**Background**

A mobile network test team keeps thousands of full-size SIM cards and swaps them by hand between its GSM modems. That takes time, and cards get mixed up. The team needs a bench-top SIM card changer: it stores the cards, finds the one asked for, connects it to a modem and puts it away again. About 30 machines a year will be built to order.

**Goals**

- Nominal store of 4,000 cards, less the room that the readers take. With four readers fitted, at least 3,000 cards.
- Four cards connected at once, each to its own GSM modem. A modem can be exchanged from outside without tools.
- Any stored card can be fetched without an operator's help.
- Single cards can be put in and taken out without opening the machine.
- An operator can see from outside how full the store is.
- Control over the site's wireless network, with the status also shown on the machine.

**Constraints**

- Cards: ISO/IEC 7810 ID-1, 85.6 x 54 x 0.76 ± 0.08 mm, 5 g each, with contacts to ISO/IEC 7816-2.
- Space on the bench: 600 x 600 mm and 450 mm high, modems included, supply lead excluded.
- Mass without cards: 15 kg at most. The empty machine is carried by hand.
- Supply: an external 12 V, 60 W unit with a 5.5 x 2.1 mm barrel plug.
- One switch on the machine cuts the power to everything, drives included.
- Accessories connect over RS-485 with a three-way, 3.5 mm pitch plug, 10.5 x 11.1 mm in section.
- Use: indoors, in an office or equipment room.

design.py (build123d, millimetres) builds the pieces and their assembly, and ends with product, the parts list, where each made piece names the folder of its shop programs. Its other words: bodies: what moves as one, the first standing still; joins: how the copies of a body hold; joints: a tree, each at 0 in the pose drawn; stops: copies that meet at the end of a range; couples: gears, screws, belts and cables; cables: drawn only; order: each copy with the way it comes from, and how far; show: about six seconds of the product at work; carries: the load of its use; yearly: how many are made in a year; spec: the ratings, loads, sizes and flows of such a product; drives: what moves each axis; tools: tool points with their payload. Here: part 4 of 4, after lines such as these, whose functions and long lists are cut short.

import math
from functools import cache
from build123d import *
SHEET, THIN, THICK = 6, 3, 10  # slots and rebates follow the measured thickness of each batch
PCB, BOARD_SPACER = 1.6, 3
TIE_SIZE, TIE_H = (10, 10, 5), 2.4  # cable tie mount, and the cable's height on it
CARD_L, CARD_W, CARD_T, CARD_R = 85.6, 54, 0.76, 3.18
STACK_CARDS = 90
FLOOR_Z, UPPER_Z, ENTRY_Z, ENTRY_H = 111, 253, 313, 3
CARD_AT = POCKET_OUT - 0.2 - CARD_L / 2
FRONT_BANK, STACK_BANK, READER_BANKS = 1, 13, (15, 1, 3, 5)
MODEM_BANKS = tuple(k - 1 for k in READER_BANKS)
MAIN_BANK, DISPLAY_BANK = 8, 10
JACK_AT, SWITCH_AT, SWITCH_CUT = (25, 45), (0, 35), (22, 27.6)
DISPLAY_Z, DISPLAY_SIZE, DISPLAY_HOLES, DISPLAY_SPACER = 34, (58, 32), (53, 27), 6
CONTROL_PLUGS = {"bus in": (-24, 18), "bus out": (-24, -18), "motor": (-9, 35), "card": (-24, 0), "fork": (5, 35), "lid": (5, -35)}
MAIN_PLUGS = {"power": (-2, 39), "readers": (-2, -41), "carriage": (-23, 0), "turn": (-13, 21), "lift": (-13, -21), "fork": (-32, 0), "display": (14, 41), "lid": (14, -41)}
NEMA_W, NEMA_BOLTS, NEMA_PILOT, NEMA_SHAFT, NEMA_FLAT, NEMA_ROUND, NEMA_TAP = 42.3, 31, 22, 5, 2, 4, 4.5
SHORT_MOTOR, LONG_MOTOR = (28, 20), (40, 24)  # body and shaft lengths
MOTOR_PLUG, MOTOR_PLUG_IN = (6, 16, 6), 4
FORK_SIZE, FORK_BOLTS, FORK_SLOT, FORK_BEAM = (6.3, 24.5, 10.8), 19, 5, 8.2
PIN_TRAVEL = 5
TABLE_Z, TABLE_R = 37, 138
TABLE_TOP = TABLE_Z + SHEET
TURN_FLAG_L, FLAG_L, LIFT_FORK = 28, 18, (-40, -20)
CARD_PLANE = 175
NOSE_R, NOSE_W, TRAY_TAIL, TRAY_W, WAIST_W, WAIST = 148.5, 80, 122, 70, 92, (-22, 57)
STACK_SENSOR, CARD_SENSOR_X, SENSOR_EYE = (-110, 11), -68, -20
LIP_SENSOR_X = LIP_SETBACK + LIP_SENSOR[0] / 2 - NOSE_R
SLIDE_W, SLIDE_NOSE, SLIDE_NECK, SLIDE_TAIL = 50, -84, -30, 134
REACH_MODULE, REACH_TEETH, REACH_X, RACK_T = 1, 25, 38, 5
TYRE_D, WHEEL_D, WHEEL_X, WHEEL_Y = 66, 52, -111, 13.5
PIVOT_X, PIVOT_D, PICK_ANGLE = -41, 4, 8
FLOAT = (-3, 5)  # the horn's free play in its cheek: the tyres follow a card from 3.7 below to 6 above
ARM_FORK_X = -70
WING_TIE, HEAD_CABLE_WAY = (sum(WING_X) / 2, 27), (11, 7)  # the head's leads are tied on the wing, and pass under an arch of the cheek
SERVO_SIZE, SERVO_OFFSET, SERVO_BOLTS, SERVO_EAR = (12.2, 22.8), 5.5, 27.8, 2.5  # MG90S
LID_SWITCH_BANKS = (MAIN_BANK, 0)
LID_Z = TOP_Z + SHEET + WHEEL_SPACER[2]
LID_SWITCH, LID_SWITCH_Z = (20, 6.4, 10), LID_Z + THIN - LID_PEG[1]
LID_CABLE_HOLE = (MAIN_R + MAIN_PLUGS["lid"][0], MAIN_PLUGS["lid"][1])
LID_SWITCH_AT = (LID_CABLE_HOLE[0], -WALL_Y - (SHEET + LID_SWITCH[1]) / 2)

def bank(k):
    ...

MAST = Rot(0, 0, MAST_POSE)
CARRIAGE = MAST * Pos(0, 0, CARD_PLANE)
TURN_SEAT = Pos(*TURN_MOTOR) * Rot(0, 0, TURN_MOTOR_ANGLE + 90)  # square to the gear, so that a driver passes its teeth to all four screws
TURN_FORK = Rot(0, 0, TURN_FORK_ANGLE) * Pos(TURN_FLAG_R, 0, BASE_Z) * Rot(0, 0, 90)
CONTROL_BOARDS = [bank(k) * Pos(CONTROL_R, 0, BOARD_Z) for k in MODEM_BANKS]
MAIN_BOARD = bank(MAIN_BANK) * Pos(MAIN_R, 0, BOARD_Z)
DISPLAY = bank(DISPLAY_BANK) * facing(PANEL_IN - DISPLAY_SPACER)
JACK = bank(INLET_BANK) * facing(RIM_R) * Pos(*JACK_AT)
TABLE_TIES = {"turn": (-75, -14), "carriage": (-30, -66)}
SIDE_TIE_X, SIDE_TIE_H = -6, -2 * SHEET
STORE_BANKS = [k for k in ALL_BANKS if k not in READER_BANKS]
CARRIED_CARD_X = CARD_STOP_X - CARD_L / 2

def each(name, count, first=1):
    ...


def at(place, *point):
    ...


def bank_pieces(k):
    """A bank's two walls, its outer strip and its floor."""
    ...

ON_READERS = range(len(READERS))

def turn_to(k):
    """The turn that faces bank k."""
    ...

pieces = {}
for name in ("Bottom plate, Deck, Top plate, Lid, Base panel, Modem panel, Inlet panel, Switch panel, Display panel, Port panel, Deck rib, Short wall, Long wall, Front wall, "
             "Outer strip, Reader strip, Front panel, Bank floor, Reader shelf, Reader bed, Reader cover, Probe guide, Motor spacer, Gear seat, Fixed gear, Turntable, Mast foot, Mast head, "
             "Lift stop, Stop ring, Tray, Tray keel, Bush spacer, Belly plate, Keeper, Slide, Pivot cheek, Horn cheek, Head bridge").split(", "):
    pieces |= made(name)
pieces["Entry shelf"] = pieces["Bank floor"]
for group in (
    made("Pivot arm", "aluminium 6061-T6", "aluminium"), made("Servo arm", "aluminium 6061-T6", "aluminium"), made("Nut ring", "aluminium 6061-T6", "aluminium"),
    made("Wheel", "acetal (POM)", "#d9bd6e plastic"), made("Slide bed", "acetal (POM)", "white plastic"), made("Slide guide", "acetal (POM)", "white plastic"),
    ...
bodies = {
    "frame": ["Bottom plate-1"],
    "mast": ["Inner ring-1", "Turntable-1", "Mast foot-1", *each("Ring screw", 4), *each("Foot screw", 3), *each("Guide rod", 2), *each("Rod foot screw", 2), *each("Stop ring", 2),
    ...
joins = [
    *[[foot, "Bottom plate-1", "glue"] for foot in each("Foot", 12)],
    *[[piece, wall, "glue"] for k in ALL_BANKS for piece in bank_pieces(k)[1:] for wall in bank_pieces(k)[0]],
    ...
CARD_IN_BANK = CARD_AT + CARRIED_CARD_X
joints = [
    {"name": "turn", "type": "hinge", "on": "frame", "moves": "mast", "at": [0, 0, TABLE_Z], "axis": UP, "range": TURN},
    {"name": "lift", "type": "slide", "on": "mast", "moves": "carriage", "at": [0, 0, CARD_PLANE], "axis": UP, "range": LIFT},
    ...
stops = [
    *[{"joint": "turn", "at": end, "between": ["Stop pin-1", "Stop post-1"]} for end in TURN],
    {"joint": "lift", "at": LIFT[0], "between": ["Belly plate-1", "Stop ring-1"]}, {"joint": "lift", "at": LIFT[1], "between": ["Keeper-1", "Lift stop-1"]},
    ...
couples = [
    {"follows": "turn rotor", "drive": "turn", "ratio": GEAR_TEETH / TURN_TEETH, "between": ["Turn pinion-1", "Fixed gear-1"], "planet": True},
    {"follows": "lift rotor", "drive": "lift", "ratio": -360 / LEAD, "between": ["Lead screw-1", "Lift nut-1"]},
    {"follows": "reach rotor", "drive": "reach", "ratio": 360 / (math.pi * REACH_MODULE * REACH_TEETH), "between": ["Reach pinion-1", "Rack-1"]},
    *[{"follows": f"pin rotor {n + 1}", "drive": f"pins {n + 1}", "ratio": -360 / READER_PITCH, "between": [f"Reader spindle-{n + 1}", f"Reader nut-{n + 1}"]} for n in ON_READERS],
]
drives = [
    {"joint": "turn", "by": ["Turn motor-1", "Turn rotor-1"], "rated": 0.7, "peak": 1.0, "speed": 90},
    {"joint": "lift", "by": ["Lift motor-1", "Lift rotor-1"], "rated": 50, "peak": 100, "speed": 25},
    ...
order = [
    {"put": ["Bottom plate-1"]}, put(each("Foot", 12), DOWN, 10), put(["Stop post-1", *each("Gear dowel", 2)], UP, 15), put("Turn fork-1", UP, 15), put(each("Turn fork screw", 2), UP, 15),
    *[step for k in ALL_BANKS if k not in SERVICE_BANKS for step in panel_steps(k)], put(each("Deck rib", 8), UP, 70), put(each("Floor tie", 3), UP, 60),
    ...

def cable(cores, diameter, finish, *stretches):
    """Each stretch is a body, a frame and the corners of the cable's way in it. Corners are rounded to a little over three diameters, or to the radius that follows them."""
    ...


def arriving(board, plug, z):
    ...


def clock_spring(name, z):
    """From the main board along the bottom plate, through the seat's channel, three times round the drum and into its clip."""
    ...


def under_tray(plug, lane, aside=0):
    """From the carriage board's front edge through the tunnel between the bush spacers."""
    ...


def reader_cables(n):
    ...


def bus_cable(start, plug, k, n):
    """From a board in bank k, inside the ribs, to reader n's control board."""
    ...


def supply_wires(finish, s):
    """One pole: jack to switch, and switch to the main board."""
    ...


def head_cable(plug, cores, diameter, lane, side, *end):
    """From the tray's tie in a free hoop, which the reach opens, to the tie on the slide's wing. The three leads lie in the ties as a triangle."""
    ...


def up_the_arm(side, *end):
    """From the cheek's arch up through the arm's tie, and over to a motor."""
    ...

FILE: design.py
# Rails, drivers and cables
#   12 V 5 A, outside supply: plug, jack, two-pole rocker (the stop: it cuts every drive), red and black wires, 4 A fuse in a holder on the main board.
#   Main board: a 5 V 1 A converter feeds the 3.3 V regulator for the WiFi controller, RS-485, remote receiver, display and turn fork.
#     Turn motor 1.0 A and lift motor 0.45 A a phase: one A4988 each, four-core cables through the clock spring.
#     The two lid switches, in series, hold a 10 A relay on the main board, which feeds both drivers, the reader bus and the carriage cable.
#     The second one plugs into the control board below it, and two cores of the reader bus, used for nothing else, take its contact to the main board.
#     With the lid off, all drives and the modems are dead; controller and display stay on. Once it is back, the axes home only on a new command.
#   Reader bus, 12 V with RS-485 behind a 2.5 A fuse, from the main board through the four control boards; the last outlet is free for further readers.
#     Each board has 5 V 0.1 A for its controller and pin fork, an A4988 for its pin motor (0.2 A), a six-way ribbon to its pin board,
#     and a 3 A converter of 1.2 to 11.5 V. A resistor on the modem sets it (4.0 V for these), and a buffer lifts the modem's 2.8 V replies to 5 V.
#     A TVS array between the probes takes a card's charge, the ribbon has a ground on each side of the clock, and the modem filters the three lines.
#   Carriage cable, 12 V with RS-485 behind a 1 A fuse, through the clock spring and a hairpin that opens with the lift. The carriage board makes 5 V 2 A:
#     one TB6612 for the reach stepper (0.25 A), one for the feed motor (1 A stalled), a pulse output for the servo (0.7 A),
#     inputs for lift fork, stack and card sensors and the Hall switch, and analogue inputs for the arm fork and the lip sensor.
#   Each RS-485 plug of the main board has an SM712 TVS array. On a board, only leads that are pinned alike share a plug:
#     in the base the bus has JST XH, the steppers PH and the display ZH; on the carriage bus and forks have PH, the reach motor and the servo ZH.
#   In the clock spring the three cables are sleeved one above the other as one band, 8 high in a room of 10, so that they can't cross.
#   No axis has a brake: the screws of lift and pins lock themselves. The steppers count from their home switches; the servo has its own potentiometer.
#   The controller turns only with the reach home, lifts with the reach out only over a stack or floor, and moves a card only with the pins down.
#     While the lip sensor sees a card, it neither turns nor lifts, but for the 0.4 that sets a card down.
#     It raises the tyres to 1 under a shelf or the top plate at most, and holds the reach to 58 in a reader.
PLUG_H, BUS_R, BUS_Z, WIRE_H, MOTOR_PLUG_R = 7, 150, 33, -13, NEMA_W / 2 + MOTOR_PLUG[0]
HOOP_Y, HOOP_R, LEAD_PITCH = 110, 14, 1.7  # the head's leads are fine-stranded, and sleeved as one along the hoop
TURN_PLUG_Z = TABLE_TOP + LONG_MOTOR[0] - MOTOR_PLUG_IN
ON_TABLE, SIDE_Y = TABLE_TOP + TIE_H, -WAIST_W / 2 - TIE_H
LIFT_PLUG_Z, BAND_Z = TABLE_Z - SHORT_MOTOR[0] + MOTOR_PLUG_IN, (11.2, 13.7, 16.4)

cables = [
    cable(2, 4, "black rubber", ("frame", JACK, [(0, 0, 44), (0, 0, 60), (0, 2 - JACK_AT[1], 100), (0, 2 - JACK_AT[1], 115)])),
    *supply_wires("#c0281e plastic", 1), *supply_wires("black plastic", -1),
    cable(2, 1.5, "grey plastic", ("frame", bank(MAIN_BANK), [(*LID_SWITCH_AT, LID_SWITCH_Z - LID_SWITCH[2] - 5), (*LID_SWITCH_AT, 355)]), arriving(MAIN_BOARD, MAIN_PLUGS["lid"], 330)),
    cable(2, 1.5, "grey plastic", ("frame", bank(LID_SWITCH_BANKS[1]), [(*LID_SWITCH_AT, LID_SWITCH_Z - LID_SWITCH[2] - 5), (*LID_SWITCH_AT, 355), (*LID_CABLE_HOLE, 330), (*LID_CABLE_HOLE, 52)]),
          arriving(CONTROL_BOARDS[MODEM_BANKS.index(LID_SWITCH_BANKS[1])], CONTROL_PLUGS["lid"], 38)),
    cable(4, 2, "grey plastic", ("frame", DISPLAY, [(0, DISPLAY_Z, -PCB - 6), (0, DISPLAY_Z, -17)]), ("frame", bank(MAIN_BANK + 1), [(213, 0, DISPLAY_Z)]), arriving(MAIN_BOARD, MAIN_PLUGS["display"], DISPLAY_Z)),
    cable(3, 1.5, "#d8b13a plastic", ("frame", TURN_FORK, [(0, -FORK_SIZE[1] / 2, 1.5), (0, -32, 1.5), (0, -32, 18)]), arriving(MAIN_BOARD, MAIN_PLUGS["fork"], 27)),
    bus_cable(MAIN_BOARD, MAIN_PLUGS["readers"], MAIN_BANK, 3),
    *[bus_cable(CONTROL_BOARDS[n], CONTROL_PLUGS["bus out"], MODEM_BANKS[n], n - 1) for n in (3, 2, 1)],
    *[wire for n in ON_READERS for wire in reader_cables(n)],
    cable(4, 2.5, "#24345c plastic", *clock_spring("lift", BAND_Z[0]), ("mast", MAST, [(-35.5, 0, LIFT_PLUG_Z), (-MOTOR_PLUG_R, 0, LIFT_PLUG_Z)])),
    cable(4, 2.5, "#24345c plastic", *clock_spring("turn", BAND_Z[1]),
          ("mast", MAST, [(-37, -3, BAND_Z[1]), (-37, -3, ON_TABLE + 1), (-58, TABLE_TIES["turn"][1], ON_TABLE), (-95, TABLE_TIES["turn"][1], ON_TABLE)]),
          ("mast", MAST * TURN_SEAT, [(-MOTOR_PLUG_R - 22, 0, ON_TABLE), (-MOTOR_PLUG_R - 22, 0, TURN_PLUG_Z), (-MOTOR_PLUG_R, 0, TURN_PLUG_Z)])),
    cable(4, 2.8, "grey plastic", *clock_spring("carriage", BAND_Z[2]),
          ("mast", MAST, [(-35, 1.5, BAND_Z[2]), (-35, 1.5, 48), (-54, 1.5, 50), (-56, -16, 49), (-56, -32, ON_TABLE), (-56, TABLE_TIES["carriage"][1], ON_TABLE), (60, TABLE_TIES["carriage"][1], ON_TABLE)]),
          ("carriage", CARRIAGE, [(115, -58, -75), (40, SIDE_Y, SIDE_TIE_H), (-22, SIDE_Y, SIDE_TIE_H), (-22, SIDE_Y, 9), (62, SIDE_Y, 9), (78, -58, WIRE_H), (99, -52, WIRE_H), (99, -33, WIRE_H)])),
    cable(4, 1.6, "black plastic", ("carriage", CARRIAGE, [(83, 33, WIRE_H), (83, 43, WIRE_H), (66, 43, 34), (REACH_X, 22, 34), (REACH_X, 7.5, 34)])),
    cable(3, 1.5, "white plastic", under_tray("fork", -21), ("carriage", CARRIAGE, [(-28, -24, WIRE_H), (LIFT_FORK[0] + FORK_SIZE[0] / 2, -24, WIRE_H)])),
    cable(3, 1.5, "white plastic", under_tray("sensors", -17, -3), ("carriage", CARRIAGE, [(-33, -4, WIRE_H), (CARD_SENSOR_X + 8, -2, WIRE_H)])),
    cable(3, 1.2, "white plastic", under_tray("sensors", -14.5),
          ("carriage", CARRIAGE, [(-45, 9, WIRE_H), (-86, 9, WIRE_H), (-97, 0, WIRE_H), (-112, 0, -SHEET - TIE_H), (LIP_SENSOR_X + 1.5, 0, -SHEET - TIE_H)])),
    cable(3, 1.5, "white plastic", under_tray("sensors", -12, 3), ("carriage", CARRIAGE, [(-43, 13, WIRE_H), (STACK_SENSOR[0] + 8, 13, WIRE_H)])),
    head_cable("feed", 2, 1.6, 19, 1, up_the_arm(1, (WHEEL_X + 51.7, 5))),
    head_cable("servo", 3, 1.6, 15.5, -1, up_the_arm(-1, (-52.5, -5), (PIVOT_X - SERVO_SIZE[0] / 2, -5))),
    head_cable("arm", 3, 1.2, 12.5, 0, ("slide", CARRIAGE, [(WING_TIE[0], 15, 14), (ARM_FORK_X + 5, 15, 14), (ARM_FORK_X + 5, FORK_SIZE[0] / 2, 14)])),
]

# How one card is taken and laid
#   The stack sensor finds a stack's top within 10. The head reaches out above it, lets its arm float, and the lift comes down until the tyres touch.
#   The arm fork, zeroed on the bare tray, reads their height over 2.4 and to 0.05: the lip is set 0.3 below the top card's underside, in a window of 0.76.
#   The tyres roll that card in. It is aboard when the card sensor sees it and the lip sensor no longer does: its tail is then 2.6 or more inside the lip.
#   Should a second come with it, the gate stops the pair across the lip. The tyres roll the upper one back, come down on the lower one, and roll that back too.
#   A card is laid when both sensors are clear. If the lip stays covered after three tries, the machine stands still and reports a jam.
#   After each pick, and each lay on a stack, the tray sinks by SQUARE_H with the arm raised, and the slide's nose pushes dragged cards home, 3.7 clear of the lip.
WORKING_REACH, LAY = 58, 0.4
SQUARE_REACH, SQUARE_H = CARD_AT - CARD_L / 2 + SLIDE_NOSE, 8.5
STACK_TOP = FLOOR_Z + STACK_CARDS * CARD_T
DELIVER = {"reach": WORKING_REACH, "card": CARD_IN_BANK, "feed": math.degrees((CARD_IN_BANK - WORKING_REACH) / (TYRE_D / 2))}
RAISE = {"float": FLOAT[0], "pick": PICK_ANGLE - FLOAT[0]}
show = [
    {"move": {"turn": turn_to(READER_BANKS[-1]), "lift": FLOOR_Z + LAY - CARD_PLANE}, "seconds": 1},
    {"move": DELIVER, "seconds": 0.6},
    {"move": {"lift": FLOOR_Z - CARD_PLANE, **{f"pins {n + 1}": PIN_TRAVEL for n in ON_READERS}}, "seconds": 0.4},
    {"move": {f"pins {n + 1}": 0 for n in ON_READERS}, "seconds": 0.3},
    {"move": dict.fromkeys(DELIVER, 0), "seconds": 0.5},
    {"move": {"turn": turn_to(FRONT_BANK), "lift": ENTRY_Z + LAY - CARD_PLANE}, "seconds": 0.9},
    {"move": {"turn": turn_to(STACK_BANK), "lift": STACK_TOP - SQUARE_H - CARD_PLANE}, "seconds": 0.9},
    {"move": RAISE, "seconds": 0.2},
    {"move": {"reach": SQUARE_REACH}, "seconds": 0.4},
    {"move": {"reach": 0}, "seconds": 0.3},
    {"move": {"lift": STACK_TOP + LAY - CARD_PLANE, **dict.fromkeys(RAISE, 0)}, "seconds": 0.2},
    {"move": DELIVER, "seconds": 0.6},
    {"move": {"lift": STACK_TOP - CARD_PLANE, **RAISE}, "seconds": 0.2},
    {"move": {"reach": 0}, "seconds": 0.3},
]

product = {
    # Loaded to the lines it holds 3509: 12 banks of 250, 147 on each of three reader shelves, and 68 under the entry shelf
    "name": "SIM card changer for 4000 cards, less the room that its readers take",
    "yearly": 30,
    "pieces": pieces,
    "bodies": bodies,
    "joins": joins,
    "joints": joints,
    "stops": stops,
    "couples": couples,
    "drives": drives,
    "tools": [{"on": "Tray-1", "at": at(CARRIAGE, CARRIED_CARD_X, 0, 0), "payload_kg": 0.005}],
    "cables": cables,
    "order": order,
    "show": show,
    "carries": [{"on": [bank_pieces(k)[2] for k in STORE_BANKS], "newtons": 12 * len(STORE_BANKS)}, {"on": each("Reader shelf", 4), "newtons": 8 * len(READER_BANKS)}],
    "spec": {"size": [None, None, LID_Z + THIN], "grams": 14300, "volts": 12, "watts": 60},
}
